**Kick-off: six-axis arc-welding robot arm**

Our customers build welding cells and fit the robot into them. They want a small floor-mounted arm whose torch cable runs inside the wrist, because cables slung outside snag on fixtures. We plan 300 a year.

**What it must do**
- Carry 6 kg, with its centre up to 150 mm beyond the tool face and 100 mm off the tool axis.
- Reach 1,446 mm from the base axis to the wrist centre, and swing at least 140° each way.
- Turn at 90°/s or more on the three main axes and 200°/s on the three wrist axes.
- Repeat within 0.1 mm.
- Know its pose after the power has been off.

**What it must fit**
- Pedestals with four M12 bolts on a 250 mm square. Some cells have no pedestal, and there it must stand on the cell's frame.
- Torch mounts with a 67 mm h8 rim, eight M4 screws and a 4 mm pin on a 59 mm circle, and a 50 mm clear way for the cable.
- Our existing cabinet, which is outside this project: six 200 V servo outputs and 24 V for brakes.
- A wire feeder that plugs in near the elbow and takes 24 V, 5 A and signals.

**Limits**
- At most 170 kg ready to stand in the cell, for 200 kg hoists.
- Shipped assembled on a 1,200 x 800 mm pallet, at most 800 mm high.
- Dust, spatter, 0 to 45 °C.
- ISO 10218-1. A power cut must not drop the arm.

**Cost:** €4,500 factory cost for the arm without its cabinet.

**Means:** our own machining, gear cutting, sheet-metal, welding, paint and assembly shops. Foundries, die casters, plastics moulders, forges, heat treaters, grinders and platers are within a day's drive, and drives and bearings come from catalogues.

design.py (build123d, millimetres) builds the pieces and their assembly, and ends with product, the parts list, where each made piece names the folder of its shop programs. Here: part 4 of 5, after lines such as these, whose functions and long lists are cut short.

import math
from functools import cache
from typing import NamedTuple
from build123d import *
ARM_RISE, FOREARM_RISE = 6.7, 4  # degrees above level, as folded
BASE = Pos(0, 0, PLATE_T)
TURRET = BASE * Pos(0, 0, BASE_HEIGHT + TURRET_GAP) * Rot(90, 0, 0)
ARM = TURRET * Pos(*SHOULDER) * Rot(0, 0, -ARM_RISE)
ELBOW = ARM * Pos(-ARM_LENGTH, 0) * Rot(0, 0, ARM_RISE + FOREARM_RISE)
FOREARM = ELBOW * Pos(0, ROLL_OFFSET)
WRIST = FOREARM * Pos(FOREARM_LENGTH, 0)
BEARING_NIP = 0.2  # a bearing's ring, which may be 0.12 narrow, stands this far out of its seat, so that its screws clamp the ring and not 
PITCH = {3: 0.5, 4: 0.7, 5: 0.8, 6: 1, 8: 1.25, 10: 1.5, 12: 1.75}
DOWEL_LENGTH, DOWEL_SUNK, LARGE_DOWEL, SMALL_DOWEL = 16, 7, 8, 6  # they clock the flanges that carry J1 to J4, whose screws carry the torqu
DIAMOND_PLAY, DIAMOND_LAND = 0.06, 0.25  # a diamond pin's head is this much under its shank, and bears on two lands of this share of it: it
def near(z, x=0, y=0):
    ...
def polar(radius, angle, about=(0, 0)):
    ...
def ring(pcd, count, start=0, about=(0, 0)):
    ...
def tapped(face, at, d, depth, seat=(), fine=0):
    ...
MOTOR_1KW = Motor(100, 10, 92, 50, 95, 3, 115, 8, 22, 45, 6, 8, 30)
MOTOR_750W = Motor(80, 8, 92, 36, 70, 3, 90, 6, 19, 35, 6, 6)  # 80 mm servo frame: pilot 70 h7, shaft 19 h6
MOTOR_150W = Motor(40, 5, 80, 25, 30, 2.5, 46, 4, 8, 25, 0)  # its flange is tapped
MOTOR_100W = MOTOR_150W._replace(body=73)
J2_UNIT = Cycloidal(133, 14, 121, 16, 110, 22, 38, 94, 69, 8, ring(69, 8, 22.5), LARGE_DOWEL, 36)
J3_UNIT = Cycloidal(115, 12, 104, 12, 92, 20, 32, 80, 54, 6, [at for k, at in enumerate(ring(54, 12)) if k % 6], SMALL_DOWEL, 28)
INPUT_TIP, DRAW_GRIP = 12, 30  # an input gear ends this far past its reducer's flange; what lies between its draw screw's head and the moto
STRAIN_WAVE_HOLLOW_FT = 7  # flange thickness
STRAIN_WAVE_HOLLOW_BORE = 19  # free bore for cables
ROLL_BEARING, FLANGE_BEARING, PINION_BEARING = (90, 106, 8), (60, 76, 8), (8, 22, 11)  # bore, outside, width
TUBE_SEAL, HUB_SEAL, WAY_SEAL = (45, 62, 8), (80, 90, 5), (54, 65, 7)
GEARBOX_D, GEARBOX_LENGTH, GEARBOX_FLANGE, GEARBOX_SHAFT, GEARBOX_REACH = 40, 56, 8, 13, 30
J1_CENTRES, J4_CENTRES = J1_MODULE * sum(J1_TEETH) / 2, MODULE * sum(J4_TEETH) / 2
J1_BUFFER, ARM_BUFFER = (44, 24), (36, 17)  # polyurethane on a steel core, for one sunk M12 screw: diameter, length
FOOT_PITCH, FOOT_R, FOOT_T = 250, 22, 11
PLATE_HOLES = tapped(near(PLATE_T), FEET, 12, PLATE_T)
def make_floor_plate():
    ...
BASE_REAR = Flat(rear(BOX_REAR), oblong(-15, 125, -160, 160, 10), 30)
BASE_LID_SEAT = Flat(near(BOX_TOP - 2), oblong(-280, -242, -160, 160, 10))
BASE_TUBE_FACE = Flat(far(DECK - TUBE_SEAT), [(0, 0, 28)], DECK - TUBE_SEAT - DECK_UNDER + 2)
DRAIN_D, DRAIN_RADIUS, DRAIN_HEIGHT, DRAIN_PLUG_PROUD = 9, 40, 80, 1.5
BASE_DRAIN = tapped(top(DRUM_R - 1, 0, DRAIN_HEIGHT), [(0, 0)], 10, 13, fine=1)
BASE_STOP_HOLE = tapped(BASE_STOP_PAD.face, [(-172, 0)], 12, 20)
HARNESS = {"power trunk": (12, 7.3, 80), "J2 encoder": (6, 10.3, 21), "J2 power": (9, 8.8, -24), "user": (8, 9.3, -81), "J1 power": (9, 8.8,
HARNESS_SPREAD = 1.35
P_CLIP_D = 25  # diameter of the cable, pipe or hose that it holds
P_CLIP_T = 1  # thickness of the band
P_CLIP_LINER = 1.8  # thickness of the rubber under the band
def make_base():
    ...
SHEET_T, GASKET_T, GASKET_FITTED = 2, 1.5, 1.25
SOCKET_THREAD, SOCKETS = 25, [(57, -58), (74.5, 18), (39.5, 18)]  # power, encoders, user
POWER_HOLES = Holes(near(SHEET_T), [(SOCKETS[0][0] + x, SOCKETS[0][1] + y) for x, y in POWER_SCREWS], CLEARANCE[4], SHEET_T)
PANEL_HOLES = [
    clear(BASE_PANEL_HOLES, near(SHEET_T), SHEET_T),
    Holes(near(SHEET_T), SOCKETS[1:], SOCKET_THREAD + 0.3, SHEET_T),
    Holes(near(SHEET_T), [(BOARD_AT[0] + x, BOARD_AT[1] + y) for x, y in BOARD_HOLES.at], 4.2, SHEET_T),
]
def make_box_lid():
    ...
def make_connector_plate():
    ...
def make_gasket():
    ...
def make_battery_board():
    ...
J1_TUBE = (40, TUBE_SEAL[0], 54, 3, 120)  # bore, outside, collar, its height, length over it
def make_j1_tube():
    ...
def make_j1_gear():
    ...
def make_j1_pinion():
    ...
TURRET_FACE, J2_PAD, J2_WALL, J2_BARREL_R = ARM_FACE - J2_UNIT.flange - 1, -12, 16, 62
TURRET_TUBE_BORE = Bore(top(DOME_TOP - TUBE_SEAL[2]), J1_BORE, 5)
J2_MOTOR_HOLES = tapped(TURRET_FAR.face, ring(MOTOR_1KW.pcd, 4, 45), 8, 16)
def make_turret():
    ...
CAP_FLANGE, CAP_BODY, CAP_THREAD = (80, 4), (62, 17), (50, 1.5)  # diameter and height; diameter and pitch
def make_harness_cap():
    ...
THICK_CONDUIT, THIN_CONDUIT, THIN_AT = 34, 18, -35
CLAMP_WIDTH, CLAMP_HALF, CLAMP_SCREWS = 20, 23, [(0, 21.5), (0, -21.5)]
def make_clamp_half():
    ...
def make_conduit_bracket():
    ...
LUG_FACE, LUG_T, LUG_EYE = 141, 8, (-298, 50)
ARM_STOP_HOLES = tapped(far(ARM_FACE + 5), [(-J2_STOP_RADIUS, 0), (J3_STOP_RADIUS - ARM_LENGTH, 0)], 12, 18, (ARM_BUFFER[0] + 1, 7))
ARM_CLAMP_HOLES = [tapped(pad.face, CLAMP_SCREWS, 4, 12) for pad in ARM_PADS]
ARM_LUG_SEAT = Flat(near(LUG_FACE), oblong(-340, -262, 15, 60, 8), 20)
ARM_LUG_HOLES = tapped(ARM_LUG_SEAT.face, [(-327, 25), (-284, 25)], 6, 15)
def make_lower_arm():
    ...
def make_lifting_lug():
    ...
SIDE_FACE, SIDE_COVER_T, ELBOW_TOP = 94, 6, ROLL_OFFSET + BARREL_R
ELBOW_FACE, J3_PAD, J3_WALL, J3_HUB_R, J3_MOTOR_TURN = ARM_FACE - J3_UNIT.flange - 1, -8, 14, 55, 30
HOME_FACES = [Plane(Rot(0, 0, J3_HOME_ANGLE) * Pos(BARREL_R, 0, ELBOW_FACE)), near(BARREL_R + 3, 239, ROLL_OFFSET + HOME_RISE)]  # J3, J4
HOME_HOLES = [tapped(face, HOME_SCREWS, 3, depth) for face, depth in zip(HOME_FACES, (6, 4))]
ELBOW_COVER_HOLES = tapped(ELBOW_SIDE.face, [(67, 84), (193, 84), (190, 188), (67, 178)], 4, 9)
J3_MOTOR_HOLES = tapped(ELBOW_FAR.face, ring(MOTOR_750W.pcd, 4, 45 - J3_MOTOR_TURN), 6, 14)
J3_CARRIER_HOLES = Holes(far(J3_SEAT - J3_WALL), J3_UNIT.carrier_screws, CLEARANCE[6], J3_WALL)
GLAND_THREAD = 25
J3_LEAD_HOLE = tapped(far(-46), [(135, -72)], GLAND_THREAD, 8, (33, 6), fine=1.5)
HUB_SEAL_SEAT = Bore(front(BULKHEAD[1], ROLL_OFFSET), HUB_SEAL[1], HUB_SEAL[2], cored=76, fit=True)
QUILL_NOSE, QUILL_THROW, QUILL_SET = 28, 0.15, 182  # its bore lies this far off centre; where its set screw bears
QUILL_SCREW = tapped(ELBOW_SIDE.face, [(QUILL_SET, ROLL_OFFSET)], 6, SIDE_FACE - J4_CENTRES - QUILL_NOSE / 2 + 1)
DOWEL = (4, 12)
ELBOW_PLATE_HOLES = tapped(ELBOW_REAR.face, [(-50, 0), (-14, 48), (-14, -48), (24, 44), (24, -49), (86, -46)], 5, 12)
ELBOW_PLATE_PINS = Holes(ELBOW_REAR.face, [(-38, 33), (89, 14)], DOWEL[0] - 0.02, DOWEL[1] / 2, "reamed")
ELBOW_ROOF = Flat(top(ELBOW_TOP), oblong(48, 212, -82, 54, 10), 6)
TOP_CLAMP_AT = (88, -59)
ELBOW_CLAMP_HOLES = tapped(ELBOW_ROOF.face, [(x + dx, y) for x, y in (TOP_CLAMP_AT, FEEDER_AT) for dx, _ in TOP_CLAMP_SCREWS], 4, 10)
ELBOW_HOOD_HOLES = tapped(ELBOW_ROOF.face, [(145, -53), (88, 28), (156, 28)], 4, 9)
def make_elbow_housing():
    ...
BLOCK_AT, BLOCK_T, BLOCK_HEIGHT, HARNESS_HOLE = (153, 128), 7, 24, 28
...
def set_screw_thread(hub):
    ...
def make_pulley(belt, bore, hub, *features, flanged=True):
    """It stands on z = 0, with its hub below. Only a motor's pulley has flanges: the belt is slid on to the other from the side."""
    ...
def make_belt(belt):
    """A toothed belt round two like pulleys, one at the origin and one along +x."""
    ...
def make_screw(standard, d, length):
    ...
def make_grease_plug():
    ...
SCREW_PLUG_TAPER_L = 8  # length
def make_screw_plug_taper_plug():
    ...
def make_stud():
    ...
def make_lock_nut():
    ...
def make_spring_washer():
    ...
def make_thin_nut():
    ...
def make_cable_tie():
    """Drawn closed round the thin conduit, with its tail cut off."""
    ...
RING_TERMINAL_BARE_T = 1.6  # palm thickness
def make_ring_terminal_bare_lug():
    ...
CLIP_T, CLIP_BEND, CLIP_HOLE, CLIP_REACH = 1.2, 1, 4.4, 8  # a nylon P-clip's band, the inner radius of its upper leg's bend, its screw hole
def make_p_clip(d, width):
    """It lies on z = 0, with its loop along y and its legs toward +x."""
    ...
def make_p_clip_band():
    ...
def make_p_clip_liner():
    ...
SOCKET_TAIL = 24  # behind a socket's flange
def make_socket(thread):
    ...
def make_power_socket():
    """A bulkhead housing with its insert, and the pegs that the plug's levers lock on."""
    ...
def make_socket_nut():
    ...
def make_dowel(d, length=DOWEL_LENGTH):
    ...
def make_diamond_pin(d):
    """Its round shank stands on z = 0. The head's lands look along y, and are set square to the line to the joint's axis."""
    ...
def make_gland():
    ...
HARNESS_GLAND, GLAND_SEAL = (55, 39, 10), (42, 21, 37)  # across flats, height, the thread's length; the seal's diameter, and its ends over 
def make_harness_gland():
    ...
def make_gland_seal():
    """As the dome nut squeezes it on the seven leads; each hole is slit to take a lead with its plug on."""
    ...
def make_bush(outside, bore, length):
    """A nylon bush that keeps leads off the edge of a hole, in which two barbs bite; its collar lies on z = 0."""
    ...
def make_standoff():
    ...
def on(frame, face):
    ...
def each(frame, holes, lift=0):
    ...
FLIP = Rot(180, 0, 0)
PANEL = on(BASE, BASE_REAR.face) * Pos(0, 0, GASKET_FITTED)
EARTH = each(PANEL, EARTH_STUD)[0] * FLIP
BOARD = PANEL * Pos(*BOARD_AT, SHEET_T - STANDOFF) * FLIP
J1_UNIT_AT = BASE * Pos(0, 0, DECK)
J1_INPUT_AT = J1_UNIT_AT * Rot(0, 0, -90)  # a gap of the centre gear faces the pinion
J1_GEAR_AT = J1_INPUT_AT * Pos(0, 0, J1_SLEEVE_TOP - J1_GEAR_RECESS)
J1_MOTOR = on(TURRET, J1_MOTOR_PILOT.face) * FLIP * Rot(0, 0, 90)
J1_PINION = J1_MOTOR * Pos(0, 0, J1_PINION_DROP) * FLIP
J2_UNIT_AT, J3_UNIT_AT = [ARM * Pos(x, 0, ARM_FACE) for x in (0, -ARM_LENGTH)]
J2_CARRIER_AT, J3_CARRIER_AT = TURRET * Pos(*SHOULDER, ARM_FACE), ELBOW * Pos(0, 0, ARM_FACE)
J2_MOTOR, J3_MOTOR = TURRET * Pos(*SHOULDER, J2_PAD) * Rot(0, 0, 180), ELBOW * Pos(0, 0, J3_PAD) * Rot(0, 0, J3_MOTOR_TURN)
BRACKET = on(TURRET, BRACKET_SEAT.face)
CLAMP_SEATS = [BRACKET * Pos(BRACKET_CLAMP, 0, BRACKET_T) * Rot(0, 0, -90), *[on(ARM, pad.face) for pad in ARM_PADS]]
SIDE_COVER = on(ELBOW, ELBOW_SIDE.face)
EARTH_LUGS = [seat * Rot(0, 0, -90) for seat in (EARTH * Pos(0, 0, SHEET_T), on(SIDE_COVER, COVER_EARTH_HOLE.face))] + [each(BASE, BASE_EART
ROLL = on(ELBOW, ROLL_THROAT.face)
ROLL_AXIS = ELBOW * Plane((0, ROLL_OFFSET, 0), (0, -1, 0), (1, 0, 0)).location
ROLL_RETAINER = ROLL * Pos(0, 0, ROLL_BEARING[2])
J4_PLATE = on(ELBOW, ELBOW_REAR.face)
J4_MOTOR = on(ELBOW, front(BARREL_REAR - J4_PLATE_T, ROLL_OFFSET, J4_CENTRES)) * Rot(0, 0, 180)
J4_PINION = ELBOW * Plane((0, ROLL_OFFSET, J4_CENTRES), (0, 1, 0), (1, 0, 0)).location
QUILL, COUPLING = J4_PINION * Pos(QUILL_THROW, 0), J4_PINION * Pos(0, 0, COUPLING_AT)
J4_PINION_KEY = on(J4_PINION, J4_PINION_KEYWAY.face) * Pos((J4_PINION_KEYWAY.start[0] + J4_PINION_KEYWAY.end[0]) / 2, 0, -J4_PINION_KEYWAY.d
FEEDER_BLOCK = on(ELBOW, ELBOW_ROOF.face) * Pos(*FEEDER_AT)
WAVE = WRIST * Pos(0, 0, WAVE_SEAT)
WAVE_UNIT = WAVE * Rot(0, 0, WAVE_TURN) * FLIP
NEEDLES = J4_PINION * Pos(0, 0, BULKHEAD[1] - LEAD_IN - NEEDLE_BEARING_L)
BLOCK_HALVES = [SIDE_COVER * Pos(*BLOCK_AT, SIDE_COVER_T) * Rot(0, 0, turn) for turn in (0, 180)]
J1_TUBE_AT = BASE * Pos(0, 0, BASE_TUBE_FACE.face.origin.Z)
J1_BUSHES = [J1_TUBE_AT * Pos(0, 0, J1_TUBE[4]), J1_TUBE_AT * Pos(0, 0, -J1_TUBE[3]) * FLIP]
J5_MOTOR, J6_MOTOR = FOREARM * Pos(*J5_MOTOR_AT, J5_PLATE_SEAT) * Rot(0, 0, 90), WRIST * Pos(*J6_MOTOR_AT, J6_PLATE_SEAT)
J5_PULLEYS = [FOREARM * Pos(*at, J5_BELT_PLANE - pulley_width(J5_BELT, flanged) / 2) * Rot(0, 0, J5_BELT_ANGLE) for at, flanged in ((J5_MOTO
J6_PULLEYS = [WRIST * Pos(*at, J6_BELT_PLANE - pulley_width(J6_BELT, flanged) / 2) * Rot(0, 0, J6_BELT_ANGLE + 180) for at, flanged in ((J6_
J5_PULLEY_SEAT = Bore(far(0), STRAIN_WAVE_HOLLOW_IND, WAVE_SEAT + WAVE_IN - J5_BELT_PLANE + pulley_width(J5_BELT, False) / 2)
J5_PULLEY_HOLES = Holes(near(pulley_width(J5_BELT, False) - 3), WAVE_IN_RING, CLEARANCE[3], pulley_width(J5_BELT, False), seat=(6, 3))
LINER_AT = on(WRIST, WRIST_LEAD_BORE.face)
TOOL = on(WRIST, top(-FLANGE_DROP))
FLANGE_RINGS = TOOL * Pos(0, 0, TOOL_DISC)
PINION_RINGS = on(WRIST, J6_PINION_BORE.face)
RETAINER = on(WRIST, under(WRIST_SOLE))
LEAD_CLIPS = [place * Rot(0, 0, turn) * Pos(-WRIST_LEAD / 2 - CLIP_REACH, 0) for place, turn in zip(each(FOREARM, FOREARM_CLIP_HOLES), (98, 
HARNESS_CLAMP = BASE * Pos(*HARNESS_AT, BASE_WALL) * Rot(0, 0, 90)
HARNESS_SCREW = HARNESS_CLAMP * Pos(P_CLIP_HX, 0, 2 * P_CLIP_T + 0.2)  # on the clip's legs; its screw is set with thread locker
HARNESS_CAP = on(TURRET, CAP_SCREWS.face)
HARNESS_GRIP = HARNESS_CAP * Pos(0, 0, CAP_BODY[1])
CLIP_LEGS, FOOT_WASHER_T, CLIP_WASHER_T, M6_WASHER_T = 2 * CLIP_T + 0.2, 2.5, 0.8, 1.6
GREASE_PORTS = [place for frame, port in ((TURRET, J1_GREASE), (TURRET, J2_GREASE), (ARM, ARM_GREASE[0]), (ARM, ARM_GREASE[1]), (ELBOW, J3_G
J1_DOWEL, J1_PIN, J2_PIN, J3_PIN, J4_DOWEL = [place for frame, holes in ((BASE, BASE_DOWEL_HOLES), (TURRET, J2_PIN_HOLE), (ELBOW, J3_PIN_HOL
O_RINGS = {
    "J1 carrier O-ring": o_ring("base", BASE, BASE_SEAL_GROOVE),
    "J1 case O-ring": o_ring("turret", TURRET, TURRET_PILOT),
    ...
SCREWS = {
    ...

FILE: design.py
    "J2 motor screw": ("ISO4762", 8, 20, "turret", each(TURRET, J2_MOTOR_HOLES, MOTOR_1KW.flange)),
    "J2 draw screw": ("ISO4762", MOTOR_1KW.draw, 45, "J2 rotor", each(J2_MOTOR, draw_thread(MOTOR_1KW), DRAW_GRIP)),
    "J3 draw screw": ("ISO4762", MOTOR_750W.draw, 40, "J3 rotor", each(J3_MOTOR, draw_thread(MOTOR_750W), DRAW_GRIP)),
    "J2 case screw": ("ISO4762", 5, 20, "lower arm", each(J2_UNIT_AT, case_holes(J2_UNIT))),
    "J3 case screw": ("ISO4762", 5, 20, "lower arm", each(J3_UNIT_AT, case_holes(J3_UNIT))),
    "Stop screw": ("ISO4762", 12, 20, "lower arm", each(ARM, ARM_STOP_HOLES, ARM_BUFFER[1] - BUFFER_SUNK)),
    "Lug screw": ("ISO4762", 6, 20, "lower arm", each(ARM, ARM_LUG_HOLES, LUG_T)),
    "Arm clamp screw": ("ISO4762", 4, 55, "lower arm", [place for holes in ARM_CLAMP_HOLES for place in each(ARM, holes, 2 * CLAMP_HALF)]),
    "J3 carrier screw": ("ISO4762", 6, 25, "elbow", each(ELBOW, J3_CARRIER_HOLES, M6_WASHER_T)),
    "J3 motor screw": ("ISO4762", 6, 20, "elbow", each(ELBOW, J3_MOTOR_HOLES, MOTOR_750W.flange)),
    "Home plate screw": ("ISO4762", 3, 5, "elbow", [place for holes in HOME_HOLES for place in each(ELBOW, holes, SHEET_T)]),
    "J4 bearing screw": ("ISO7380", 4, 10, "elbow", each(ROLL_RETAINER, ROLL_RETAINER_HOLES)),
    "J4 plate screw": ("ISO4762", 5, 16, "elbow", each(ELBOW, ELBOW_PLATE_HOLES, J4_PLATE_T)),
    "J4 motor screw": ("ISO4762", 4, 12, "elbow", each(J4_PLATE, GEARBOX_HOLES, GEARBOX_FLANGE)),
    "J4 pinion screw": ("ISO4762", 4, 12, "J4 pinion", each(COUPLING, COUPLING_HOLES)),
    "Quill screw": ("ISO4026", 6, 12, "elbow", each(ELBOW, QUILL_SCREW, J4_CENTRES + QUILL_NOSE / 2 + 12 - SIDE_FACE)),
    "Motor cover screw": ("ISO4762", 4, 10, "elbow", each(J4_PLATE, CUP_SCREWS, CUP_FLANGE)),
    "Elbow cover screw": ("ISO4762", 4, 12, "elbow", each(ELBOW, ELBOW_COVER_HOLES, SIDE_COVER_T)),
    "Elbow earth screw": ("ISO4762", 4, 6, "elbow", each(SIDE_COVER, COVER_EARTH_HOLE, RING_TERMINAL_BARE_T)),
    "Conduit block screw": ("ISO4762", 4, 12, "elbow", each(SIDE_COVER, COVER_BLOCK_HOLES, BLOCK_T)),
    "Pinch screw": ("ISO4762", 4, 20, "elbow", [each(half, BLOCK_EAR_HOLES[0])[0] for half in BLOCK_HALVES]),
    "Top clamp screw": ("ISO4762", 4, 30, "elbow", each(ELBOW, ELBOW_CLAMP_HOLES, TOP_CLAMP_HEIGHT)),
    "Hood screw": ("ISO4762", 4, 10, "elbow", each(ELBOW, ELBOW_HOOD_HOLES, HOOD_EAR)),
    "Forearm screw": ("ISO4762", 5, 30, "forearm", each(ROLL_AXIS, J4_GEAR_HOLES)),
    "Keel screw": ("ISO4762", 4, 6, "forearm", each(FOREARM, KEEL_HOLES)),
    "Clip screw": ("ISO7380", 4, 10, "forearm", each(FOREARM, FOREARM_CLIP_HOLES, CLIP_LEGS + CLIP_WASHER_T)),
    "J5 plate screw": ("ISO4762", 4, 8, "forearm", each(FOREARM, J5_PLATE_SCREWS, MOTOR_PLATE_T)),
    "J5 motor screw": ("ISO4762", 4, 8, "forearm", each(FOREARM * Pos(0, 0, J5_PLATE_SEAT), motor_plate_holes(J5_MOTOR_AT)[1])),
    "J5 set screw": ("ISO4026", 4, 5, "J5 rotor", each(J5_PULLEYS[0], set_screw_thread(J5_PULLEY_HUB), -0.5)),
    "J5 pulley screw": ("ISO4762", 3, 10, "J5 input", each(J5_PULLEYS[1], J5_PULLEY_HOLES)),
    "J5 reducer screw": ("ISO4762", 3, 12, "forearm", each(FOREARM, WAVE_HOLES, STRAIN_WAVE_HOLLOW_FT)),
    "Forearm cover screw": ("ISO4762", 4, 12, "forearm", [FOREARM * Pos(*at, BEAM_FACE + LONG_COVER_T - SCALLOP[2] * (at in SCALLOP_SCREWS)) for at in BEAM_SCREWS]),
    "Wrist screw": ("ISO4762", 3, 16, "wrist", each(WRIST, WRIST_HUB_HOLES)),
    "Guard screw": ("ISO7380", 3, 6, "wrist", each(WRIST, WRIST_GUARD_HOLES, SHEET_T)),
    "Pinion plate screw": ("ISO7380", 3, 8, "wrist", each(WRIST, PINION_PLATE_SCREWS, BEARING_NIP + PINION_PLATE_T)),
    "J6 plate screw": ("ISO4762", 3, 8, "wrist", each(WRIST, J6_PLATE_SCREWS, MOTOR_PLATE_T)),
    "J6 motor screw": ("ISO4762", 4, 8, "wrist", each(WRIST * Pos(0, 0, J6_PLATE_SEAT), motor_plate_holes(J6_MOTOR_AT)[1])),
    "J6 motor set screw": ("ISO4026", 3, 3, "J6 rotor", each(J6_PULLEYS[0], set_screw_thread(J6_PULLEY_HUB))),
    "J6 pinion set screw": ("ISO4026", 3, 3, "J6 pinion", each(J6_PULLEYS[1], set_screw_thread(J6_PULLEY_HUB))),
    "Wrist cover screw": ("ISO4762", 3, 20, "wrist", each(WRIST * Pos(0, 0, WRIST_FACE), OVAL_HOLES)),
    "Gauge screw": ("ISO7380", 3, 10, "wrist", each(WRIST, WRIST_GAUGE_HOLES, GAUGE_T)),
    "Retainer screw": ("ISO7380", 3, 12, "wrist", each(RETAINER, RETAINER_HOLES)),
}


def screws(name):
    standard, d, length, _, places = SCREWS[name]
    return [place * make_screw(standard, d, length) for place in places]


def seal(name):
    bore, cord, _, place = O_RINGS[name]
    return place * make_o_ring(bore, cord)


def copies(piece, places):
    return [place * piece for place in places]


def every(name, count=0):
    return [f"{name}-{k + 1}" for k in range(count or len(SCREWS[name][4]))]


def point(frame, *at):
    return [round(v, 3) for v in (frame * Pos(*at)).position]


def way(frame, *along):
    return [round(v, 6) for v in ((frame * Pos(*along)).position - frame.position).normalized()]


def put(names, frame, along=(0, 0, 1), travel=60):
    return {"put": [names] if isinstance(names, str) else names, "from": way(frame, *along), "travel": travel}


def drive_in(name, part=slice(None), beyond=2):
    return put(every(name)[part], SCREWS[name][4][part][0], travel=SCREWS[name][2] + beyond)


def lay_in(name):
    return put(f"{name}-1", O_RINGS[name][3], travel=40)


def hinge(name, fixed, moves, frame, limits=None, along=(0, 0, 1)):
    return {"name": name, "type": "hinge", "on": fixed, "moves": moves, "at": point(frame, 0, 0, 0), "axis": way(frame, *along), **({"range": [round(v, 1) for v in limits]} if limits else {})}


def threads(*patterns):
    return [{"male": False, "d": h.d, "pitch": PITCH[h.d], "from": point(place, 0, 0, 0), "to": point(place, 0, 0, -h.depth)} for h in patterns for place in each(Pos(), h)]


def male(d, pitch, length):
    return [{"male": True, "d": d, "pitch": pitch, "from": [0, 0, 0], "to": [0, 0, -length]}]


def made(folder, material, finish):
    return {"folder": folder, "material": material, "finish": finish}


def bought(name, grams, finish="bright steel", material="alloy steel", **more):
    return {"bought": name, "grams": grams, "finish": finish, "material": material, **more}


def cable(d, *stations, finish="black rubber"):
    """Each station is a body, a frame, a point in it and, where it is held, its direction."""
    points = [Vector(point(frame, *at)) for _, frame, at, *_ in stations]
    through = []
    for k, (body, frame, _, *along) in enumerate(stations):
        free = sum(((b - a).normalized() for a, b in zip(points[max(k - 1, 0):k + 1], points[max(k - 1, 0) + 1:k + 2])), Vector()).normalized()
        through.append([body, list(points[k]), way(frame, *along[0]) if along else [round(v, 4) for v in free]])
    return {"d": d, "finish": finish, "through": through}


X, Y, Z, BACK, AWAY = (1, 0, 0), (0, 1, 0), (0, 0, 1), (-1, 0, 0), (0, 0, -1)


SLACK_R, SLACK_HEIGHT = 44, 30  # the loop that the harness makes on the base's floor
LEAD_BEND = 3 * WRIST_LEAD


def at_socket(socket, spread, along):
    return "base", PANEL, (SOCKETS[socket][0] + spread[1], SOCKETS[socket][1] + spread[0], SHEET_T - SOCKET_TAIL), along


def riser(name, socket, spread, over, end):
    """From a socket of the panel, through the clamp, round the slack loop under the deck, up the J1 tube and through the gland; then by these points over the turret to its end."""
    d, radius, angle = HARNESS[name]
    (x, y), (up, out) = polar(HARNESS_SPREAD * radius, angle), polar(radius, angle)
    height, rise = SLACK_HEIGHT + x, BASE_TUBE_FACE.face.origin.Z - 5 - SLACK_HEIGHT
    held = [("base", HARNESS_CLAMP, (-out, along, P_CLIP_T + P_CLIP_LINER + P_CLIP_D / 2 + up), (0, -1, 0)) for along in (9, -9)]
    loop = [("base", BASE, (*polar(SLACK_R + y, turn, (rise, -SLACK_R)), height), (*polar(1, turn + 90), 0)) for turn in (-90, 0, 90)]
    gripped = [("turret", HARNESS_GRIP, (x, y, z), Z) for z in (GLAND_SEAL[1], HARNESS_GLAND[1])]
    return cable(d, at_socket(socket, spread, AWAY), *held, *loop, ("base", BASE, (x, y, SLACK_HEIGHT + rise), Z), *gripped, *[("turret", TURRET, at) for at in over], end)


def roll_leads(side):
    """From the conduit, down the neck in a loop that J4 draws on, along the tube, and through the slot of the ring gear."""
    out = J4_GEAR_CUP / 2 - 5.3
    return [("elbow", ELBOW, (150 + 4 * side, 116, 72)), ("elbow", ELBOW, (150 + 4 * side, 92, 40)), ("elbow", ELBOW, (134, 66, 22 + 4 * side)), ("elbow", ELBOW, (100, 62, 10 + 4 * side)), ("elbow", ELBOW, (80, 90, 3 + 4 * side)),
            ("elbow", FOREARM, (108, -out, 4 * side), X), *[("forearm", FOREARM, (x, -out, 4 * side), X) for x in (J4_GEAR_FLOOR - 10, 266)]]


def in_duct(radius, height, along=(*polar(1, DUCT_ANGLE), 0)):
    return "wrist", WRIST, (*polar(radius, DUCT_ANGLE), height), along


def plug(body, frame, motor, which=0):
    """A lead ends a little way inside its plug."""
    along = BACK if motor.key else AWAY
    return body, frame, Vector(motor_plugs(motor)[which]) + 10 * Vector(along), along


def clamped(body, seat, y, forward=1):
    return [(body, seat, (x * forward, y, CLAMP_HALF), (forward, 0, 0)) for x in (-12, 12)]


def clipped(clip, forward):
    return "forearm", clip, (0, 0, CLIP_T + WRIST_LEAD / 2), (0, -forward, 0)


def from_block(dx, dy):
    return "elbow", SIDE_COVER, (BLOCK_AT[0] + dx, BLOCK_AT[1] + dy, SIDE_COVER_T + 2), AWAY


def to_conduit(y, dy=0):
    return "turret", CLAMP_SEATS[0], (-6, y + dy, CLAMP_HALF), X


def tied(body, frame, at, along):
    return [(body, frame, Vector(at) + k * Vector(along), along) for k in (-1, 1)]


TIES = [("lower arm", TURRET, (20, 116, 198), (-11, 2, -4)), ("lower arm", ARM, (-348, THIN_AT - 1, 187), (-12, 0, 0)), ("elbow", ELBOW, (80, 194, 118), (4, 8, -8))]
THIN_RUN = cable(THIN_CONDUIT, *clamped("turret", CLAMP_SEATS[0], THIN_AT), ("turret", TURRET, (-146, 35, 66)), ("turret", TURRET, (-66, 31, 125)), ("turret", TURRET, (27, 22, 161)), ("turret", TURRET, (102, 33, 204)),
                 ("lower arm", TURRET, (141, 80, 250)), ("lower arm", TURRET, (99, 105, 235)), *tied(*TIES[0]), *clamped("lower arm", CLAMP_SEATS[1], THIN_AT, -1),
                 *tied(*TIES[1]), *clamped("lower arm", CLAMP_SEATS[2], THIN_AT, -1),
                 ("lower arm", ELBOW, (0, -36, 188)), ("lower arm", ELBOW, (-44, 24, 186)), ("elbow", ELBOW, (26, 122, 158)), *tied(*TIES[2]),
                 *[("elbow", ELBOW, (TOP_CLAMP_AT[0], ELBOW_TOP + TOP_CLAMP_CENTRE, z), AWAY) for z in (70, 35)], finish="#2c2f33 rubber")


if __name__ == "__main__":
    clamp_half, socket = make_clamp_half(), make_socket(SOCKET_THREAD)
    socket_places = [PANEL * Pos(*at, SHEET_T) for at in SOCKETS]
    assembly = Compound(children=[
        Location() * make_floor_plate(),  # Floor plate-1
        BASE * make_base(),  # Base-1
        *copies(make_sleeve(13, 24, FOOT_WASHER_T), each(Pos(), PLATE_HOLES, FOOT_T)),  # Foot washer
        on(BASE, BASE_LID_SEAT.face) * make_box_lid(),  # Box lid-1
        on(BASE, BASE_REAR.face) * make_gasket(),  # Panel gasket-1
        PANEL * make_connector_plate(),  # Connector plate-1
        socket_places[0] * make_power_socket(),  # Power socket-1
        *copies(make_lock_nut(), [place * FLIP for place in each(PANEL, POWER_HOLES, -SHEET_T)]),  # Power socket nut
        socket_places[1] * socket,  # Encoder socket-1
        socket_places[2] * socket,  # User socket-1
        *copies(make_socket_nut(), [PANEL * Pos(*at) * Rot(0, 0, 30) for at in SOCKETS[1:]]),  # Socket nut
        *copies(make_standoff(), [place * FLIP for place in each(PANEL, PANEL_HOLES[2])]),  # Standoff
        EARTH * make_stud(),  # Earth stud-1
        *copies(make_ring_terminal_bare_lug(), EARTH_LUGS),  # Earth terminal
        EARTH_LUGS[0] * Pos(0, 0, RING_TERMINAL_BARE_T) * make_lock_nut(),  # Earth nut-1
        EARTH_LUGS[2] * Pos(0, 0, RING_TERMINAL_BARE_T) * make_spring_washer(),  # Earth washer-1
        BOARD * make_battery_board(),  # Battery board-1
        *copies(make_buffer(J1_BUFFER), each(BASE, BASE_STOP_HOLE)),  # J1 buffer
        J1_DOWEL * make_dowel(LARGE_DOWEL),  # Large dowel-1
        J4_DOWEL * make_dowel(SMALL_DOWEL),  # Small dowel-1
        *copies(make_diamond_pin(LARGE_DOWEL), [J1_PIN, J2_PIN]),  # Large diamond pin
        J3_PIN * make_diamond_pin(SMALL_DOWEL),  # Small diamond pin-1
        J1_TUBE_AT * make_j1_tube(),  # J1 cable tube-1
        *copies(make_bush(J1_TUBE[0], J1_TUBE[0] - 3, 10), J1_BUSHES),  # Harness bush
        HARNESS_CLAMP * make_p_clip_band(),  # Harness clamp-1
        HARNESS_CLAMP * make_p_clip_liner(),  # Harness clamp liner-1
        HARNESS_SCREW * make_sleeve(6.4, 12, M6_WASHER_T),  # Harness washer-1
        HARNESS_SCREW * Pos(0, 0, M6_WASHER_T) * Rot(0, 0, 90) * make_thin_nut(),  # Harness nut-1
        J1_UNIT_AT * make_j1_carrier(),  # J1 reducer carrier-1
        J1_UNIT_AT * make_j1_case(),  # J1 reducer case-1
        J1_INPUT_AT * make_j1_sleeve(),  # J1 reducer input-1
        J1_GEAR_AT * make_j1_gear(),  # J1 centre gear-1
        TURRET * make_turret(),  # Turret-1
        on(TURRET, TURRET_TUBE_BORE.face) * make_shaft_seal(TUBE_SEAL),  # J1 shaft seal-1
        HARNESS_CAP * make_harness_cap(),  # Harness cap-1
        HARNESS_GRIP * make_harness_gland(),  # Harness gland-1
        HARNESS_GRIP * make_gland_seal(),  # Harness gland seal-1
        J1_MOTOR * make_motor(MOTOR_750W),  # J1 motor-1
        J1_MOTOR * make_rotor(MOTOR_750W),  # J1 motor rotor-1
        J1_PINION * make_j1_pinion(),  # J1 pinion-1
        *copies(make_grease_plug(), GREASE_PORTS),  # Grease plug
        each(BASE, BASE_DRAIN, DRAIN_PLUG_PROUD)[0] * make_screw_plug_taper_plug(),  # Drain plug-1
        BRACKET * make_conduit_bracket(),  # Conduit bracket-1
        *copies(clamp_half, [seat * half for seat in CLAMP_SEATS for half in (Pos(), Pos(0, 0, 2 * CLAMP_HALF) * Rot(0, 180, 0))]),  # Clamp half
        J2_MOTOR * make_motor(MOTOR_1KW),  # J2 motor-1
        J2_MOTOR * make_rotor(MOTOR_1KW),  # J2 motor rotor-1
        J2_CARRIER_AT * make_carrier(J2_UNIT),  # J2 reducer carrier-1
        J2_CARRIER_AT * Rot(0, 0, 180) * make_input_gear(J2_UNIT, MOTOR_1KW, J2_PAD),  # J2 reducer input-1
        J2_UNIT_AT * make_case(J2_UNIT),  # J2 reducer case-1
        ARM * make_lower_arm(),  # Lower arm-1
        on(ARM, ARM_LUG_SEAT.face) * make_lifting_lug(),  # Lifting lug-1
        *copies(make_buffer(ARM_BUFFER), each(ARM, ARM_STOP_HOLES)),  # Arm buffer
        *copies(make_cable_tie(), [frame * Plane(at, z_dir=along).location for _, frame, at, along in TIES]),  # Cable tie

        J3_UNIT_AT * make_case(J3_UNIT),  # J3 reducer case-1
        J3_CARRIER_AT * make_carrier(J3_UNIT),  # J3 reducer carrier-1
        J3_CARRIER_AT * Rot(0, 0, J3_MOTOR_TURN) * make_input_gear(J3_UNIT, MOTOR_750W, J3_PAD),  # J3 reducer input-1
        J3_MOTOR * make_motor(MOTOR_750W),  # J3 motor-1
        J3_MOTOR * make_rotor(MOTOR_750W),  # J3 motor rotor-1
        ELBOW * make_elbow_housing(),  # Elbow housing-1
        *copies(make_sleeve(6.4, 12, M6_WASHER_T), each(ELBOW, J3_CARRIER_HOLES)),  # Carrier washer
        *copies(make_home_plate(), [on(ELBOW, face) for face in HOME_FACES]),  # Home plate
        SIDE_COVER * make_elbow_cover(),  # Elbow cover-1
        SIDE_COVER * Pos(*BLOCK_AT) * FLIP * make_bush(HARNESS_HOLE, HARNESS_HOLE - 3, SIDE_COVER_T),  # Cover bush-1
        *copies(make_conduit_block(), BLOCK_HALVES),  # Conduit block
        *copies(make_gland(), each(ELBOW, J3_LEAD_HOLE)),  # Cable gland
        on(ELBOW, ELBOW_ROOF.face) * Pos(*TOP_CLAMP_AT) * make_top_clamp(),  # Top clamp-1
        on(ELBOW, ELBOW_ROOF.face) * make_hood(),  # Hood-1
        FEEDER_BLOCK * make_socket_block(),  # Socket block-1
        on(FEEDER_BLOCK, FEEDER_HOLE.face) * make_socket(FEEDER_THREAD),  # Feeder socket-1
        J4_PLATE * make_j4_motor_plate(),  # J4 motor plate-1
        J4_PLATE * Pos(*J4_LEAD) * FLIP * make_bush(PLUG_WAY, PLUG_WAY - 2, J4_PLATE_T),  # Lead bush-1
        J4_PLATE * Pos(0, 0, J4_PLATE_T - WAY_SEAL[2]) * make_shaft_seal(WAY_SEAL),  # J4 tube seal-1
        *copies(make_dowel(*DOWEL), each(ELBOW, ELBOW_PLATE_PINS, -ELBOW_PLATE_PINS.depth)),  # Dowel
        J4_PLATE * Pos(0, 0, J4_PLATE_T) * make_motor_cover(),  # Motor cover-1
        J4_MOTOR * make_gear_motor(),  # J4 gear motor-1
        J4_PINION * Pos(0, 0, GEARBOX_FACE - GEARBOX_LENGTH) * make_gear_motor_shaft(),  # J4 gear motor shaft-1
        J4_PINION * make_j4_pinion(),  # J4 pinion-1
        J4_PINION_KEY * make_parallel_key(),  # J4 key-1
        COUPLING * make_coupling(),  # J4 coupling-1
        QUILL * make_j4_quill(),  # J4 quill-1
        NEEDLES * make_needle_bearing_cup(),  # J4 needle bearing cup-1
        NEEDLES * make_needle_bearing_needles(),  # J4 needle bearing needles-1
        on(ELBOW, HUB_SEAL_SEAT.face) * FLIP * make_shaft_seal(HUB_SEAL),  # J4 hub seal-1
        ROLL * make_bearing_ring(ROLL_BEARING, True, 48.6),  # J4 bearing outer ring-1
        ROLL * make_bearing_ring(ROLL_BEARING, False, 48.6),  # J4 bearing inner ring-1
        ROLL_RETAINER * make_j4_retainer(),  # J4 bearing retainer-1
        ROLL_AXIS * make_j4_gear(),  # J4 ring gear-1
        ROLL_AXIS * make_j4_tube(),  # J4 cable tube-1
        FOREARM * make_forearm(),  # Forearm-1
        on(FOREARM, FOREARM_FACE.face) * make_forearm_cover(),  # Forearm cover-1
        FOREARM * Pos(*J6_LEAD_HOLE.at[0], BEAM_FLOOR) * make_bush(J6_LEAD_HOLE.d, J6_LEAD_HOLE.d - 2, 12),  # Forearm bush-1
        *copies(make_p_clip(WRIST_LEAD, 10), LEAD_CLIPS),  # Lead clip
        *copies(make_sleeve(4.3, 9, CLIP_WASHER_T), each(FOREARM, FOREARM_CLIP_HOLES, CLIP_LEGS)),  # Clip washer
        on(FOREARM, J5_PLATE_LAND.face) * make_j5_motor_plate(),  # J5 motor plate-1
        J5_MOTOR * make_motor(MOTOR_150W),  # J5 motor-1
        J5_MOTOR * Rot(0, 0, J5_BELT_ANGLE - 90) * make_rotor(MOTOR_150W),  # J5 motor rotor-1
        J5_PULLEYS[0] * make_pulley(J5_BELT, MOTOR_150W.shaft, J5_PULLEY_HUB, set_screw_thread(J5_PULLEY_HUB)),  # J5 motor pulley-1
        J5_PULLEYS[1] * make_pulley(J5_BELT, STRAIN_WAVE_HOLLOW_BORE, None, J5_PULLEY_SEAT, J5_PULLEY_HOLES, flanged=False),  # J5 reducer pulley-1
        J5_PULLEYS[0] * Pos(0, 0, pulley_width(J5_BELT) / 2) * make_belt(J5_BELT),  # J5 belt-1
        WAVE_UNIT * make_strain_wave_hollow_housing(),  # J5 reducer housing-1
        WAVE * Rot(0, 0, J5_BELT_ANGLE) * FLIP * make_strain_wave_hollow_input_shaft(),  # J5 reducer input-1
        WAVE_UNIT * make_strain_wave_hollow_output(),  # J5 reducer output-1
        WRIST * make_wrist_body(),  # Wrist body-1
        LINER_AT * make_lead_liner(),  # Lead liner-1
        LINER_AT * Pos(0, 0, LINER[2] + LINER[3] - LINER_CAP[1]) * make_liner_cap(),  # Liner cap-1
        WRIST * Pos(0, 0, YOKE_INNER - SHEET_T) * make_lead_guard(),  # Lead guard-1
        on(WRIST, WRIST_SIDE.face) * make_wrist_cover(),  # Wrist cover-1
        on(WRIST, WRIST_YOKE_FACE.face) * make_wrist_gauge(),  # Wrist gauge-1
        on(WRIST, J6_PLATE_RECESS.face) * make_j6_motor_plate(),  # J6 motor plate-1
        J6_MOTOR * make_motor(MOTOR_100W),  # J6 motor-1
        J6_MOTOR * Rot(0, 0, J6_BELT_ANGLE + 180) * make_rotor(MOTOR_100W),  # J6 motor rotor-1
        J6_PULLEYS[0] * make_pulley(J6_BELT, MOTOR_100W.shaft, J6_PULLEY_HUB, set_screw_thread(J6_PULLEY_HUB)),  # J6 pulley-1
        J6_PULLEYS[1] * make_pulley(J6_BELT, PINION_BEARING[0], J6_PULLEY_HUB, set_screw_thread(J6_PULLEY_HUB), flanged=False),  # J6 pinion pulley-1
        J6_PULLEYS[0] * Pos(0, 0, pulley_width(J6_BELT) / 2) * make_belt(J6_BELT),  # J6 belt-1
        WRIST * Pos(*J6_PINION_AT) * Rot(0, 0, J6_BELT_ANGLE + 180) * make_hypoid_pinion(),  # J6 hypoid pinion-1
        PINION_RINGS * make_bearing_ring(PINION_BEARING, True, 6.9),  # Pinion bearing outer ring-1
        PINION_RINGS * make_bearing_ring(PINION_BEARING, False, 6.9),  # Pinion bearing inner ring-1
        PINION_RINGS * FLIP * make_sleeve(*PINION_SHIM),  # Pinion shim-1
        WRIST * Pos(*J6_PINION_AT, PINION_NUT_AT) * make_thin_nut(),  # Pinion nut-1
        WRIST * Pos(0, 0, PINION_PLATE_SEAT) * make_pinion_plate(),  # Pinion plate-1
        on(WRIST, J6_SEAL_SEAT.face) * FLIP * make_shaft_seal(WAY_SEAL),  # J6 shaft seal-1
        FLANGE_RINGS * Pos(0, 0, FLANGE_BEARING[2]) * make_mesh_shim(),  # Mesh shim-1
        FLANGE_RINGS * make_bearing_ring(FLANGE_BEARING, True, 33.9),  # J6 bearing outer ring-1
        FLANGE_RINGS * make_bearing_ring(FLANGE_BEARING, False, 33.9),  # J6 bearing inner ring-1
        FLANGE_RINGS * Pos(0, 0, FLANGE_BEARING[2]) * make_hypoid_ring(),  # J6 hypoid ring-1
        TOOL * Pos(0, 0, SNAP_RING_AT) * make_circlip(SNAP_RING[0], SNAP_RING[0] + 2 * SNAP_RING[2], SNAP_RING[1]),  # Snap ring-1
        TOOL * make_tool_flange(),  # Tool flange-1
        RETAINER * make_bearing_retainer(),  # Bearing retainer-1
        *copies(make_zero_pin(), each(RETAINER, ZERO_PIN_HOLE)),  # Zero pin
        seal("J1 carrier O-ring"),  # J1 carrier O-ring-1
        seal("J1 case O-ring"),  # J1 case O-ring-1
        seal("J1 motor O-ring"),  # J1 motor O-ring-1
        seal("J2 carrier O-ring"),  # J2 carrier O-ring-1
        seal("J2 motor O-ring"),  # J2 motor O-ring-1
        seal("J2 case O-ring"),  # J2 case O-ring-1
        seal("J3 case O-ring"),  # J3 case O-ring-1
        seal("J3 carrier O-ring"),  # J3 carrier O-ring-1
        seal("J3 motor O-ring"),  # J3 motor O-ring-1
        seal("Quill O-ring"),  # Quill O-ring-1
        *screws("Foot bolt"),  # Foot bolt
        *screws("Foot screw"),  # Foot screw
        *screws("Lid screw"),  # Lid screw
        *screws("Panel screw"),  # Panel screw
        *screws("Earth screw"),  # Earth screw
        *screws("Harness screw"),  # Harness screw
        *screws("Board screw"),  # Board screw
        *screws("Power socket screw"),  # Power socket screw
        *screws("J1 stop screw"),  # J1 stop screw
        *screws("J1 carrier screw"),  # J1 carrier screw
        *screws("J1 case screw"),  # J1 case screw
        *screws("J1 gear screw"),  # J1 gear screw
        *screws("J1 pinion screw"),  # J1 pinion screw
        *screws("J1 motor screw"),  # J1 motor screw
        *screws("Cap screw"),  # Cap screw
        *screws("Bracket screw"),  # Bracket screw
        *screws("Turret clamp screw"),  # Turret clamp screw
        *screws("J2 carrier screw"),  # J2 carrier screw
        *screws("J2 motor screw"),  # J2 motor screw
        *screws("J2 draw screw"),  # J2 draw screw
        *screws("J3 draw screw"),  # J3 draw screw
        *screws("J2 case screw"),  # J2 case screw
        *screws("J3 case screw"),  # J3 case screw
        *screws("Stop screw"),  # Stop screw
        *screws("Lug screw"),  # Lug screw
        *screws("Arm clamp screw"),  # Arm clamp screw
        *screws("J3 carrier screw"),  # J3 carrier screw
        *screws("J3 motor screw"),  # J3 motor screw
        *screws("Home plate screw"),  # Home plate screw
        *screws("J4 bearing screw"),  # J4 bearing screw
        *screws("J4 plate screw"),  # J4 plate screw
        *screws("J4 motor screw"),  # J4 motor screw
        *screws("J4 pinion screw"),  # J4 pinion screw
        *screws("Quill screw"),  # Quill screw
        *screws("Motor cover screw"),  # Motor cover screw
        *screws("Elbow cover screw"),  # Elbow cover screw
        *screws("Elbow earth screw"),  # Elbow earth screw
        *screws("Conduit block screw"),  # Conduit block screw
        *screws("Pinch screw"),  # Pinch screw
        *screws("Top clamp screw"),  # Top clamp screw
        *screws("Hood screw"),  # Hood screw
        *screws("Forearm screw"),  # Forearm screw
        *screws("Keel screw"),  # Keel screw
        *screws("Clip screw"),  # Clip screw
        *screws("J5 plate screw"),  # J5 plate screw
        *screws("J5 motor screw"),  # J5 motor screw
        *screws("J5 set screw"),  # J5 set screw
        *screws("J5 pulley screw"),  # J5 pulley screw
        *screws("J5 reducer screw"),  # J5 reducer screw
        *screws("Forearm cover screw"),  # Forearm cover screw
        *screws("Wrist screw"),  # Wrist screw
        *screws("Guard screw"),  # Guard screw
        *screws("Pinion plate screw"),  # Pinion plate screw
        *screws("J6 plate screw"),  # J6 plate screw
        *screws("J6 motor screw"),  # J6 motor screw
        *screws("J6 motor set screw"),  # J6 motor set screw
        *screws("J6 pinion set screw"),  # J6 pinion set screw
        *screws("Wrist cover screw"),  # Wrist cover screw
        *screws("Gauge screw"),  # Gauge screw
        *screws("Retainer screw"),  # Retainer screw
    ])

    ORANGE, IRON, CAST_ALUMINIUM, STEEL, GEAR_STEEL = "#dc6410 paint", "cast iron", "aluminium A356", "mild steel S235", "case-hardening steel 16MnCr5"
    TEMPERED_STEEL = "alloy steel 42CrMo4"
    HARNESS_CLIP_UNIT = "P-clip 25 mm, band 15 wide, rubber-lined steel, M6"
    HARNESS_GLAND_UNIT = "brass cable gland M50 x 1.5, with a slit seal for seven leads of 6 to 12 mm, IP65"
    SERVO = "AC servo motor, {}, 200 V, 3000 rpm, with 24 V brake, thermal protector and absolute encoder"
    SERVO_1KW, SERVO_750W, SERVO_150W, SERVO_100W = (SERVO.format(size) for size in ("100 mm frame, 1 kW, 3.18 N m", "80 mm frame, 750 W, 2.39 N m", "40 mm frame, 150 W, 0.48 N m", "40 mm frame, 100 W, 0.32 N m"))
    GEAR_MOTOR = SERVO_150W + ", on a precision planetary gearbox 20 to 1, 5 arcmin, keyed shaft 13"
    J1_REDUCER = "hollow cycloidal reducer, size 50C, 32.54 to 1, with main bearings and seal"
    J2_REDUCER = "cycloidal reducer, size 25N, 164 to 1, 612 N m at start and stop, with main bearings and seal"
    J3_REDUCER = "cycloidal reducer, size 115, 123 to 1, 346 N m at start and stop, with main bearings and seal"
    J5_REDUCER = "strain wave reducer, hollow unit 17, 80 to 1, 22 N m, bore 19, output spigot 54"
    J6_REDUCER = "hypoid reducer set, 50 to 1, matched pinion and hollow ring gear, ground bore"
    J4_NEEDLES = "drawn cup needle bearing HK1416 2RS, 14 x 20 x 16, sealed"
    J4_BEARING, J6_BEARING, J6_PINION_BEARING = "slim crossed roller bearing 90 x 106 x 8, sealed", "crossed roller bearing 60 x 76 x 8, sealed", "double-row angular contact ball bearing 8 x 22 x 11, sealed"
    GREEN_YELLOW = "#6f9a1c plastic"
    PAINTED_OVER = ("Lug screw", "Keel screw", "Wrist cover screw")
    small_motor_threads = threads(tapped(near(0), ring(MOTOR_150W.pcd, 4, 45), 4, MOTOR_150W.flange))
    unit = lambda axis: [f"{axis} reducer {part}-1" for part in ("case", "carrier", "input")]
    keyed_rotor = lambda name, grams, size: bought(name, grams, threads=threads(draw_thread(size)))
    motor = lambda axis: [f"{axis} motor-1", f"{axis} motor rotor-1"]
    rings = lambda name: [f"{name} outer ring-1", f"{name} inner ring-1"]
    plugs, j1_pins = every("Grease plug", len(GREASE_PORTS)), ["Large dowel-1", "Large diamond pin-1"]
    gland = ["Harness gland-1", "Harness gland seal-1"]
    carrier_washers = every("Carrier washer", len(J3_UNIT.carrier_screws))
    shaft_seal = lambda size, grams: bought("rotary shaft seal {} x {} x {}, type A, nbr".format(*size), grams, "black rubber", "rubber")
    diamond_pin = lambda d, grams: bought(f"diamond locating pin {d} x {DOWEL_LENGTH}, hardened and ground, shank m6, head {d - DIAMOND_PLAY:g}", grams)
    buffer = lambda size, grams: bought("stop buffer {} x {}, polyurethane 90 Shore A bonded on a steel core, counterbored for M12".format(*size), grams, "black rubber", "steel and polyurethane")
    bodies = {
        "base": ["Floor plate-1", "Base-1"],
        "turret": ["Turret-1", "J1 reducer case-1", "J1 shaft seal-1", "J1 motor-1", "J2 motor-1", "J2 reducer carrier-1", "Conduit bracket-1", "Harness cap-1", *gland, *plugs[:3], "Large diamond pin-2", *every("Clamp half", 2)],
        "J1 input": ["J1 reducer input-1", "J1 centre gear-1"],
        "J1 rotor": ["J1 motor rotor-1", "J1 pinion-1"],
        "J2 rotor": ["J2 motor rotor-1", "J2 reducer input-1"],
        "lower arm": ["Lower arm-1", "J2 reducer case-1", "J3 reducer case-1", "Lifting lug-1", *plugs[3:5], *every("Arm buffer", 2), *every("Clamp half", 6)[2:]],
        "J3 rotor": ["J3 motor rotor-1", "J3 reducer input-1"],
        "elbow": ["Elbow housing-1", "J3 reducer carrier-1", "J3 motor-1", "Elbow cover-1", "Top clamp-1", "Hood-1", "J4 motor plate-1", "Motor cover-1", "J4 gear motor-1", "J4 needle bearing cup-1", "J4 bearing outer ring-1",
                  "J4 bearing retainer-1", "J4 quill-1", "J4 hub seal-1", "J4 tube seal-1", "Socket block-1", "Feeder socket-1", "Cable gland-1", "Lead bush-1", "Cover bush-1", "Earth terminal-2",
                  *plugs[5:8], "Small diamond pin-1", *carrier_washers, *every("Conduit block", 2), *every("Home plate", 2), *every("Dowel", 2)],
        "J4 pinion": ["J4 gear motor shaft-1", "J4 coupling-1", "J4 key-1", "J4 pinion-1", "J4 needle bearing needles-1"],
        "forearm": ["Forearm-1", "J4 bearing inner ring-1", "J4 ring gear-1", "J4 cable tube-1", "Forearm cover-1", "J5 motor plate-1", "J5 motor-1", "J5 belt-1", "J5 reducer housing-1",
                    "Forearm bush-1", "Small dowel-1", *every("Lead clip", 3), *every("Clip washer", 3)],
        "J5 rotor": ["J5 motor rotor-1", "J5 motor pulley-1"],
        "J5 input": ["J5 reducer input-1", "J5 reducer pulley-1"],
        "wrist": ["Wrist body-1", "J5 reducer output-1", "Wrist cover-1", "Wrist gauge-1", "J6 motor plate-1", "J6 motor-1", "J6 belt-1", "Pinion bearing outer ring-1", "Pinion plate-1", "J6 bearing outer ring-1", "Bearing retainer-1", "Zero pin-1",
                  "Lead liner-1", "Liner cap-1", "Lead guard-1", "J6 shaft seal-1", "Mesh shim-1", *plugs[8:10]],
        "J6 rotor": ["J6 motor rotor-1", "J6 pulley-1"],
        "J6 pinion": ["J6 hypoid pinion-1", "J6 pinion pulley-1", "Pinion bearing inner ring-1", "Pinion shim-1", "Pinion nut-1"],
        "flange": ["Tool flange-1", "J6 bearing inner ring-1", "J6 hypoid ring-1", "Snap ring-1"],
    }
    for name, screw in SCREWS.items():
        bodies[screw[3]] += every(name)
    for name, (_, _, body, _) in O_RINGS.items():
        bodies[body].append(f"{name}-1")
    for name, (body, *_) in zip(every("Cable tie", len(TIES)), TIES):
        bodies[body].append(name)
    lean = 90 - ARM_RISE

    product = {
        "name": "Six-axis hollow-wrist welding robot, 6 kg, 1446 mm",
        "yearly": 300,
        "pieces": {
            "Floor plate": made("floor_plate", STEEL, "#b4b2ae paint"),
            "Base": made("base", IRON, ORANGE),
            "Box lid": made("box_lid", "steel DC01", "zinc steel"),
            "Panel gasket": made("panel_gasket", "rubber NBR", "black rubber"),
            "Connector plate": made("connector_plate", "steel DC01", "zinc steel"),
            "Battery board": made("battery_board", "FR4", "green plastic"),
            "J1 cable tube": made("j1_cable_tube", "steel C45", "bright steel"),
            "J1 centre gear": made("j1_centre_gear", GEAR_STEEL, "bright steel"),
            "J1 pinion": made("j1_pinion", GEAR_STEEL, "bright steel"),
            "Turret": made("turret", IRON, ORANGE),
            "Harness cap": made("harness_cap", "aluminium 6061-T6", "aluminium"),
            "Conduit bracket": made("conduit_bracket", STEEL, ORANGE),
            "Clamp half": made("clamp_half", "acetal (POM)", "#e4dfd2 plastic"),
            "Lower arm": made("lower_arm", CAST_ALUMINIUM, ORANGE),
            "Lifting lug": made("lifting_lug", STEEL, ORANGE),
            "Elbow housing": made("elbow_housing", CAST_ALUMINIUM, ORANGE),
            "Home plate": made("home_plate", "stainless steel 304", "stainless steel"),
            "Elbow cover": made("elbow_cover", "aluminium 6061-T6", ORANGE),
            "Conduit block": made("conduit_block", "acetal (POM)", "#e4dfd2 plastic"),
            "Top clamp": made("top_clamp", "acetal (POM)", "#e4dfd2 plastic"),
            "Hood": made("hood", "ABS", "#c9c5c2 plastic"),
            "Socket block": made("socket_block", "acetal (POM)", "#e4dfd2 plastic"),
            "J4 motor plate": made("j4_motor_plate", "aluminium 6061-T6", ORANGE),
            "Motor cover": made("motor_cover", CAST_ALUMINIUM, ORANGE),
            "J4 pinion": made("j4_pinion", TEMPERED_STEEL, "bright steel"),
            "J4 quill": made("j4_quill", "steel C45", "bright steel"),
            "J4 bearing retainer": made("j4_bearing_retainer", STEEL, "zinc steel"),
            "J4 ring gear": made("j4_ring_gear", TEMPERED_STEEL, "bright steel"),
            "J4 cable tube": made("j4_cable_tube", "aluminium 6061-T6", "aluminium"),
            "Forearm": made("forearm", CAST_ALUMINIUM, ORANGE),
            "Forearm cover": made("forearm_cover", CAST_ALUMINIUM, ORANGE),
            "J5 motor plate": made("j5_motor_plate", STEEL, "zinc steel"),
            "Wrist body": made("wrist_body", CAST_ALUMINIUM, ORANGE),
            "Lead liner": made("lead_liner", "aluminium 6061-T6", "aluminium"),
            "Liner cap": made("liner_cap", "acetal (POM)", "#e4dfd2 plastic"),
            "Lead guard": made("lead_guard", "stainless steel 304", "stainless steel"),
            "Pinion plate": made("pinion_plate", STEEL, "zinc steel"),
            "Wrist cover": made("wrist_cover", "aluminium 6061-T6", ORANGE),
            "Wrist gauge": made("wrist_gauge", "aluminium 6061-T6", "#dcc85a paint"),
            "J6 motor plate": made("j6_motor_plate", STEEL, "zinc steel"),
            "Tool flange": made("tool_flange", "steel C45", "blackened steel"),
            "Mesh shim": made("mesh_shim", "stainless steel 304", "stainless steel"),
            "Bearing retainer": made("bearing_retainer", STEEL, ORANGE),
            "Zero pin": made("zero_pin", "brass C360", "brass"),
            "J1 motor": bought(SERVO_750W, 2700, "black paint"),
            "J1 motor rotor": keyed_rotor(SERVO_750W, 700, MOTOR_750W),
            "J2 motor": bought(SERVO_1KW, 3800, "black paint"),
            "J2 motor rotor": keyed_rotor(SERVO_1KW, 1200, MOTOR_1KW),
            "J3 motor": bought(SERVO_750W, 2700, "black paint"),
            "J3 motor rotor": keyed_rotor(SERVO_750W, 700, MOTOR_750W),
            "J4 gear motor": bought(GEAR_MOTOR, 1150, "black paint"),
            "J4 gear motor shaft": bought(GEAR_MOTOR, 150),
            "J5 motor": bought(SERVO_150W, 650, "black paint", threads=small_motor_threads),
            "J5 motor rotor": bought(SERVO_150W, 150),
            "J6 motor": bought(SERVO_100W, 560, "black paint", threads=small_motor_threads),
            "J6 motor rotor": bought(SERVO_100W, 130),
            "J1 reducer case": bought(J1_REDUCER, 8700, "grey steel"),
            "J1 reducer carrier": bought(J1_REDUCER, 5200, threads=threads(J1_CARRIER_THREADS)),
            "J1 reducer input": bought(J1_REDUCER, 700, threads=threads(J1_SLEEVE_THREADS)),
            "J2 reducer case": bought(J2_REDUCER, 2500, ORANGE),
            "J2 reducer carrier": bought(J2_REDUCER, 1300, threads=threads(carrier_threads(J2_UNIT))),
            "J2 reducer input": bought(J2_REDUCER, 550),
            "J3 reducer case": bought(J3_REDUCER, 1800, ORANGE),
            "J3 reducer carrier": bought(J3_REDUCER, 850, threads=threads(carrier_threads(J3_UNIT))),
            "J3 reducer input": bought(J3_REDUCER, 380),
            "J5 reducer housing": bought(J5_REDUCER, 680, "grey steel"),
            "J5 reducer output": bought(J5_REDUCER, 200, threads=threads(WAVE_OUT_THREADS)),
            "J5 reducer input": bought(J5_REDUCER, 120, threads=threads(WAVE_IN_THREADS)),
            "J6 hypoid ring": bought(J6_REDUCER, 170),
            "J6 hypoid pinion": bought(J6_REDUCER, 19, threads=[PINION_THREAD]),
            "J4 bearing outer ring": bought(J4_BEARING, 70, material="bearing steel"),
            "J4 bearing inner ring": bought(J4_BEARING, 65, material="bearing steel"),
            "J6 bearing outer ring": bought(J6_BEARING, 50, material="bearing steel"),
            "J6 bearing inner ring": bought(J6_BEARING, 48, material="bearing steel"),
            "Pinion bearing outer ring": bought(J6_PINION_BEARING, 13, material="bearing steel"),
            "Pinion bearing inner ring": bought(J6_PINION_BEARING, 8, material="bearing steel"),
            "J4 needle bearing cup": bought(J4_NEEDLES, 5, material="case-hardened sheet steel"),
            "J4 needle bearing needles": bought(J4_NEEDLES, 8, material="bearing steel 100Cr6 needles in a steel cage"),
            "Cable gland": bought("cable gland M25 x 1.5, nylon, with a seal for two leads", 18, "black plastic", "PA6", threads=male(GLAND_THREAD, 1.5, 8)),
            "Harness bush": bought("nylon cable grommet for a 40 mm bore, 37 inside, split, barbed", 3, "black plastic", "PA6"),
            "Cover bush": bought("nylon cable grommet for a 28 mm hole, 25 inside, split, barbed", 1.1, "black plastic", "PA6"),
            "Lead bush": bought("nylon cable grommet for an 18 mm hole, 16 inside, 6 long, split, barbed", 0.5, "black plastic", "PA6"),
            "Forearm bush": bought("nylon cable grommet for an 18 mm hole, 16 inside, 12 long, split, barbed", 0.8, "black plastic", "PA6"),
            "Cable tie": bought("cable tie 2.5 x 100, nylon, 80 N", 0.3, "#e4dfd2 plastic", "PA6", flexible=True),
            "Harness clamp": bought(HARNESS_CLIP_UNIT, 14.9, "zinc steel", "zinc steel"),
            "Harness clamp liner": bought(HARNESS_CLIP_UNIT, 3.4, "black rubber", "rubber", flexible=True),
            "Harness gland": bought(HARNESS_GLAND_UNIT, 330, "nickel", "brass", threads=male(*CAP_THREAD, HARNESS_GLAND[2])),
            "Harness gland seal": bought(HARNESS_GLAND_UNIT, 20, "black rubber", "rubber NBR"),
            "Lead clip": bought("nylon P-clip 7 mm, 10 wide, M4, black", 0.7, "black plastic", "PA6", flexible=True),
            "Earth terminal": bought("bare ring terminal 2.5 mm2, M4", 1.2, "tin", "copper, tinned"),
            "Earth washer": bought("spring lock washer M4, DIN 127 B, 4.1 x 7.6 x 0.9", 0.2, "zinc steel", "spring steel"),
            "J1 shaft seal": shaft_seal(TUBE_SEAL, 25),
            "J4 hub seal": shaft_seal(HUB_SEAL, 14),
            "J4 tube seal": shaft_seal(WAY_SEAL, 15),
            "J6 shaft seal": shaft_seal(WAY_SEAL, 15),
            "J1 buffer": buffer(J1_BUFFER, 80),
            "Arm buffer": buffer(ARM_BUFFER, 45),
            "J4 coupling": bought("rigid clamp coupling 30 x 56, steel, bores 13 and 14 with keyway, 60 N m", 225, "blackened steel", "steel C45", threads=threads(COUPLING_THREADS)),
            "J4 key": bought("parallel key DIN6885 A 5 x 5 x 25, steel C45", 4.7, material="steel C45"),
            "Pinion shim": bought("shim ring DIN988 8 x 14 x 0.5", 0.4),
            "Snap ring": bought("flat-wire snap ring for a 54 mm shaft, 1.2 x 2.3", 3.6, "blackened steel", "spring steel", flexible=True),
            "J5 motor pulley": bought("timing pulley HTD 3M, 40 teeth, 9 mm belt, two flanges, bore 8", 36, "aluminium", "aluminium 6061", threads=threads(set_screw_thread(J5_PULLEY_HUB))),
            "J5 reducer pulley": bought("timing pulley HTD 3M, 40 teeth, 9 mm belt, no flanges, bore 19, six counterbored holes", 17, "aluminium", "aluminium 6061"),
            "J6 pulley": bought("timing pulley HTD 3M, 16 teeth, 6 mm belt, two flanges, bore 8", 5, "aluminium", "aluminium 6061", threads=threads(set_screw_thread(J6_PULLEY_HUB))),
            "J6 pinion pulley": bought("timing pulley HTD 3M, 16 teeth, 6 mm belt, no flanges, bore 8, steel", 10, material="steel C45", threads=threads(set_screw_thread(J6_PULLEY_HUB))),
            "J5 belt": bought("timing belt round-tooth 3 mm, 9 wide, endless, 852 long, 284 teeth", 17, "black rubber", "rubber", flexible=True),
            "J6 belt": bought("timing belt round-tooth 3 mm, 6 wide, endless, 210 long, 70 teeth", 2.8, "black rubber", "rubber", flexible=True),
            "Drain plug": bought("taper screw plug DIN906 M10x1, steel, hexagon socket 5", 3.9, "blackened steel", "mild steel S235", threads=[{**male(10, 1, SCREW_PLUG_TAPER_L)[0], "taper": "1:16"}]),
            "Grease plug": bought("screw plug DIN908 M10x1, steel, hexagon socket 5, with seal", 7, ORANGE, STEEL, threads=male(10, 1, 8)),
            "Power socket": bought("heavy-duty connector, bulkhead housing size 16B with a keyed insert, 40 poles and earth, 500 V 16 A", 260, "grey paint", "aluminium A380"),
            "Encoder socket": bought("circular panel socket M25, keyed, 19 poles, shielded, 30 V 2 A", 60, "nickel", "zinc", threads=male(SOCKET_THREAD, 1.5, 14)),
            "User socket": bought("circular panel socket M25, keyed, 12 poles, 60 V 5 A", 55, "nickel", "zinc", threads=male(SOCKET_THREAD, 1.5, 14)),
            "Feeder socket": bought("circular panel socket M16, keyed, 12 poles, 60 V 5 A", 24, "nickel", "zinc", threads=male(FEEDER_THREAD, 1.5, 14)),
            "Socket nut": bought("lock nut M25 x 1.5", 11, "nickel", "brass", threads=[{**male(SOCKET_THREAD, 1.5, 5)[0], "male": False}]),
            "Standoff": {"bought": "STANDOFF M3x8"},
            "Dowel": {"bought": "ISO2338 4x12"},
            "Large dowel": {"bought": f"ISO2338 {LARGE_DOWEL}x{DOWEL_LENGTH}"},
            "Small dowel": {"bought": f"ISO2338 {SMALL_DOWEL}x{DOWEL_LENGTH}"},
            "Large diamond pin": diamond_pin(LARGE_DOWEL, 5.3),
            "Small diamond pin": diamond_pin(SMALL_DOWEL, 3),
            "Carrier washer": {"bought": "ISO7089 M6"},
            "Pinion nut": {"bought": "ISO4035 M6"},
            "Power socket nut": {"bought": "ISO10511 M4"},
            "Foot washer": {"bought": "ISO7089 M12"},
            "Clip washer": {"bought": "ISO7089 M4"},
            "Harness washer": {"bought": "ISO7089 M6"},
            "Harness nut": {"bought": "ISO4035 M6"},
            "Earth stud": {"bought": "STUD M4x10"},
            "Earth nut": {"bought": "ISO10511 M4"},
            **{name: {"bought": f"ORING {bore}x{cord}", "material": "rubber NBR"} for name, (bore, cord, *_) in O_RINGS.items()},
            **{name: {"bought": f"{standard} M{d}x{length}", "finish": ORANGE if name in PAINTED_OVER else "blackened steel" if d > 5 else "zinc steel"} for name, (standard, d, length, *_) in SCREWS.items()},
        },
        "bodies": bodies,

        "joins": [
            ["J1 cable tube-1", "Base-1", "press"], ["J1 shaft seal-1", "Turret-1", "press"], ["J4 needle bearing cup-1", "J4 quill-1", "press"], ["J4 cable tube-1", "Forearm-1", "press"],
            ["J4 hub seal-1", "Elbow housing-1", "press"], ["J4 tube seal-1", "J4 motor plate-1", "press"], ["J6 shaft seal-1", "Wrist body-1", "press"],
            ["J4 coupling-1", "J4 pinion-1", "clamp"], ["J4 coupling-1", "J4 gear motor shaft-1", "clamp"], ["Lead bush-1", "J4 motor plate-1", "press"], *[[bush, "J1 cable tube-1", "press"] for bush in every("Harness bush", 2)],
            ["J6 hypoid ring-1", "Tool flange-1", "press"], ["Zero pin-1", "Bearing retainer-1", "press"], ["Snap ring-1", "Tool flange-1", "snap"],
            ["Lead liner-1", "Wrist body-1", "press"], ["Liner cap-1", "Lead liner-1", "press"], ["Forearm bush-1", "Forearm-1", "press"], ["Cover bush-1", "Elbow cover-1", "press"], ["Earth stud-1", "Connector plate-1", "press"],
            *[[pin, "Base-1", "press"] for pin in j1_pins], ["Large diamond pin-2", "Turret-1", "press"], ["Small diamond pin-1", "Elbow housing-1", "press"], ["Small dowel-1", "Forearm-1", "press"],
            *[[dowel, "Elbow housing-1", "press"] for dowel in every("Dowel", 2)], *[[standoff, "Connector plate-1", "press"] for standoff in every("Standoff", 4)],
        ],
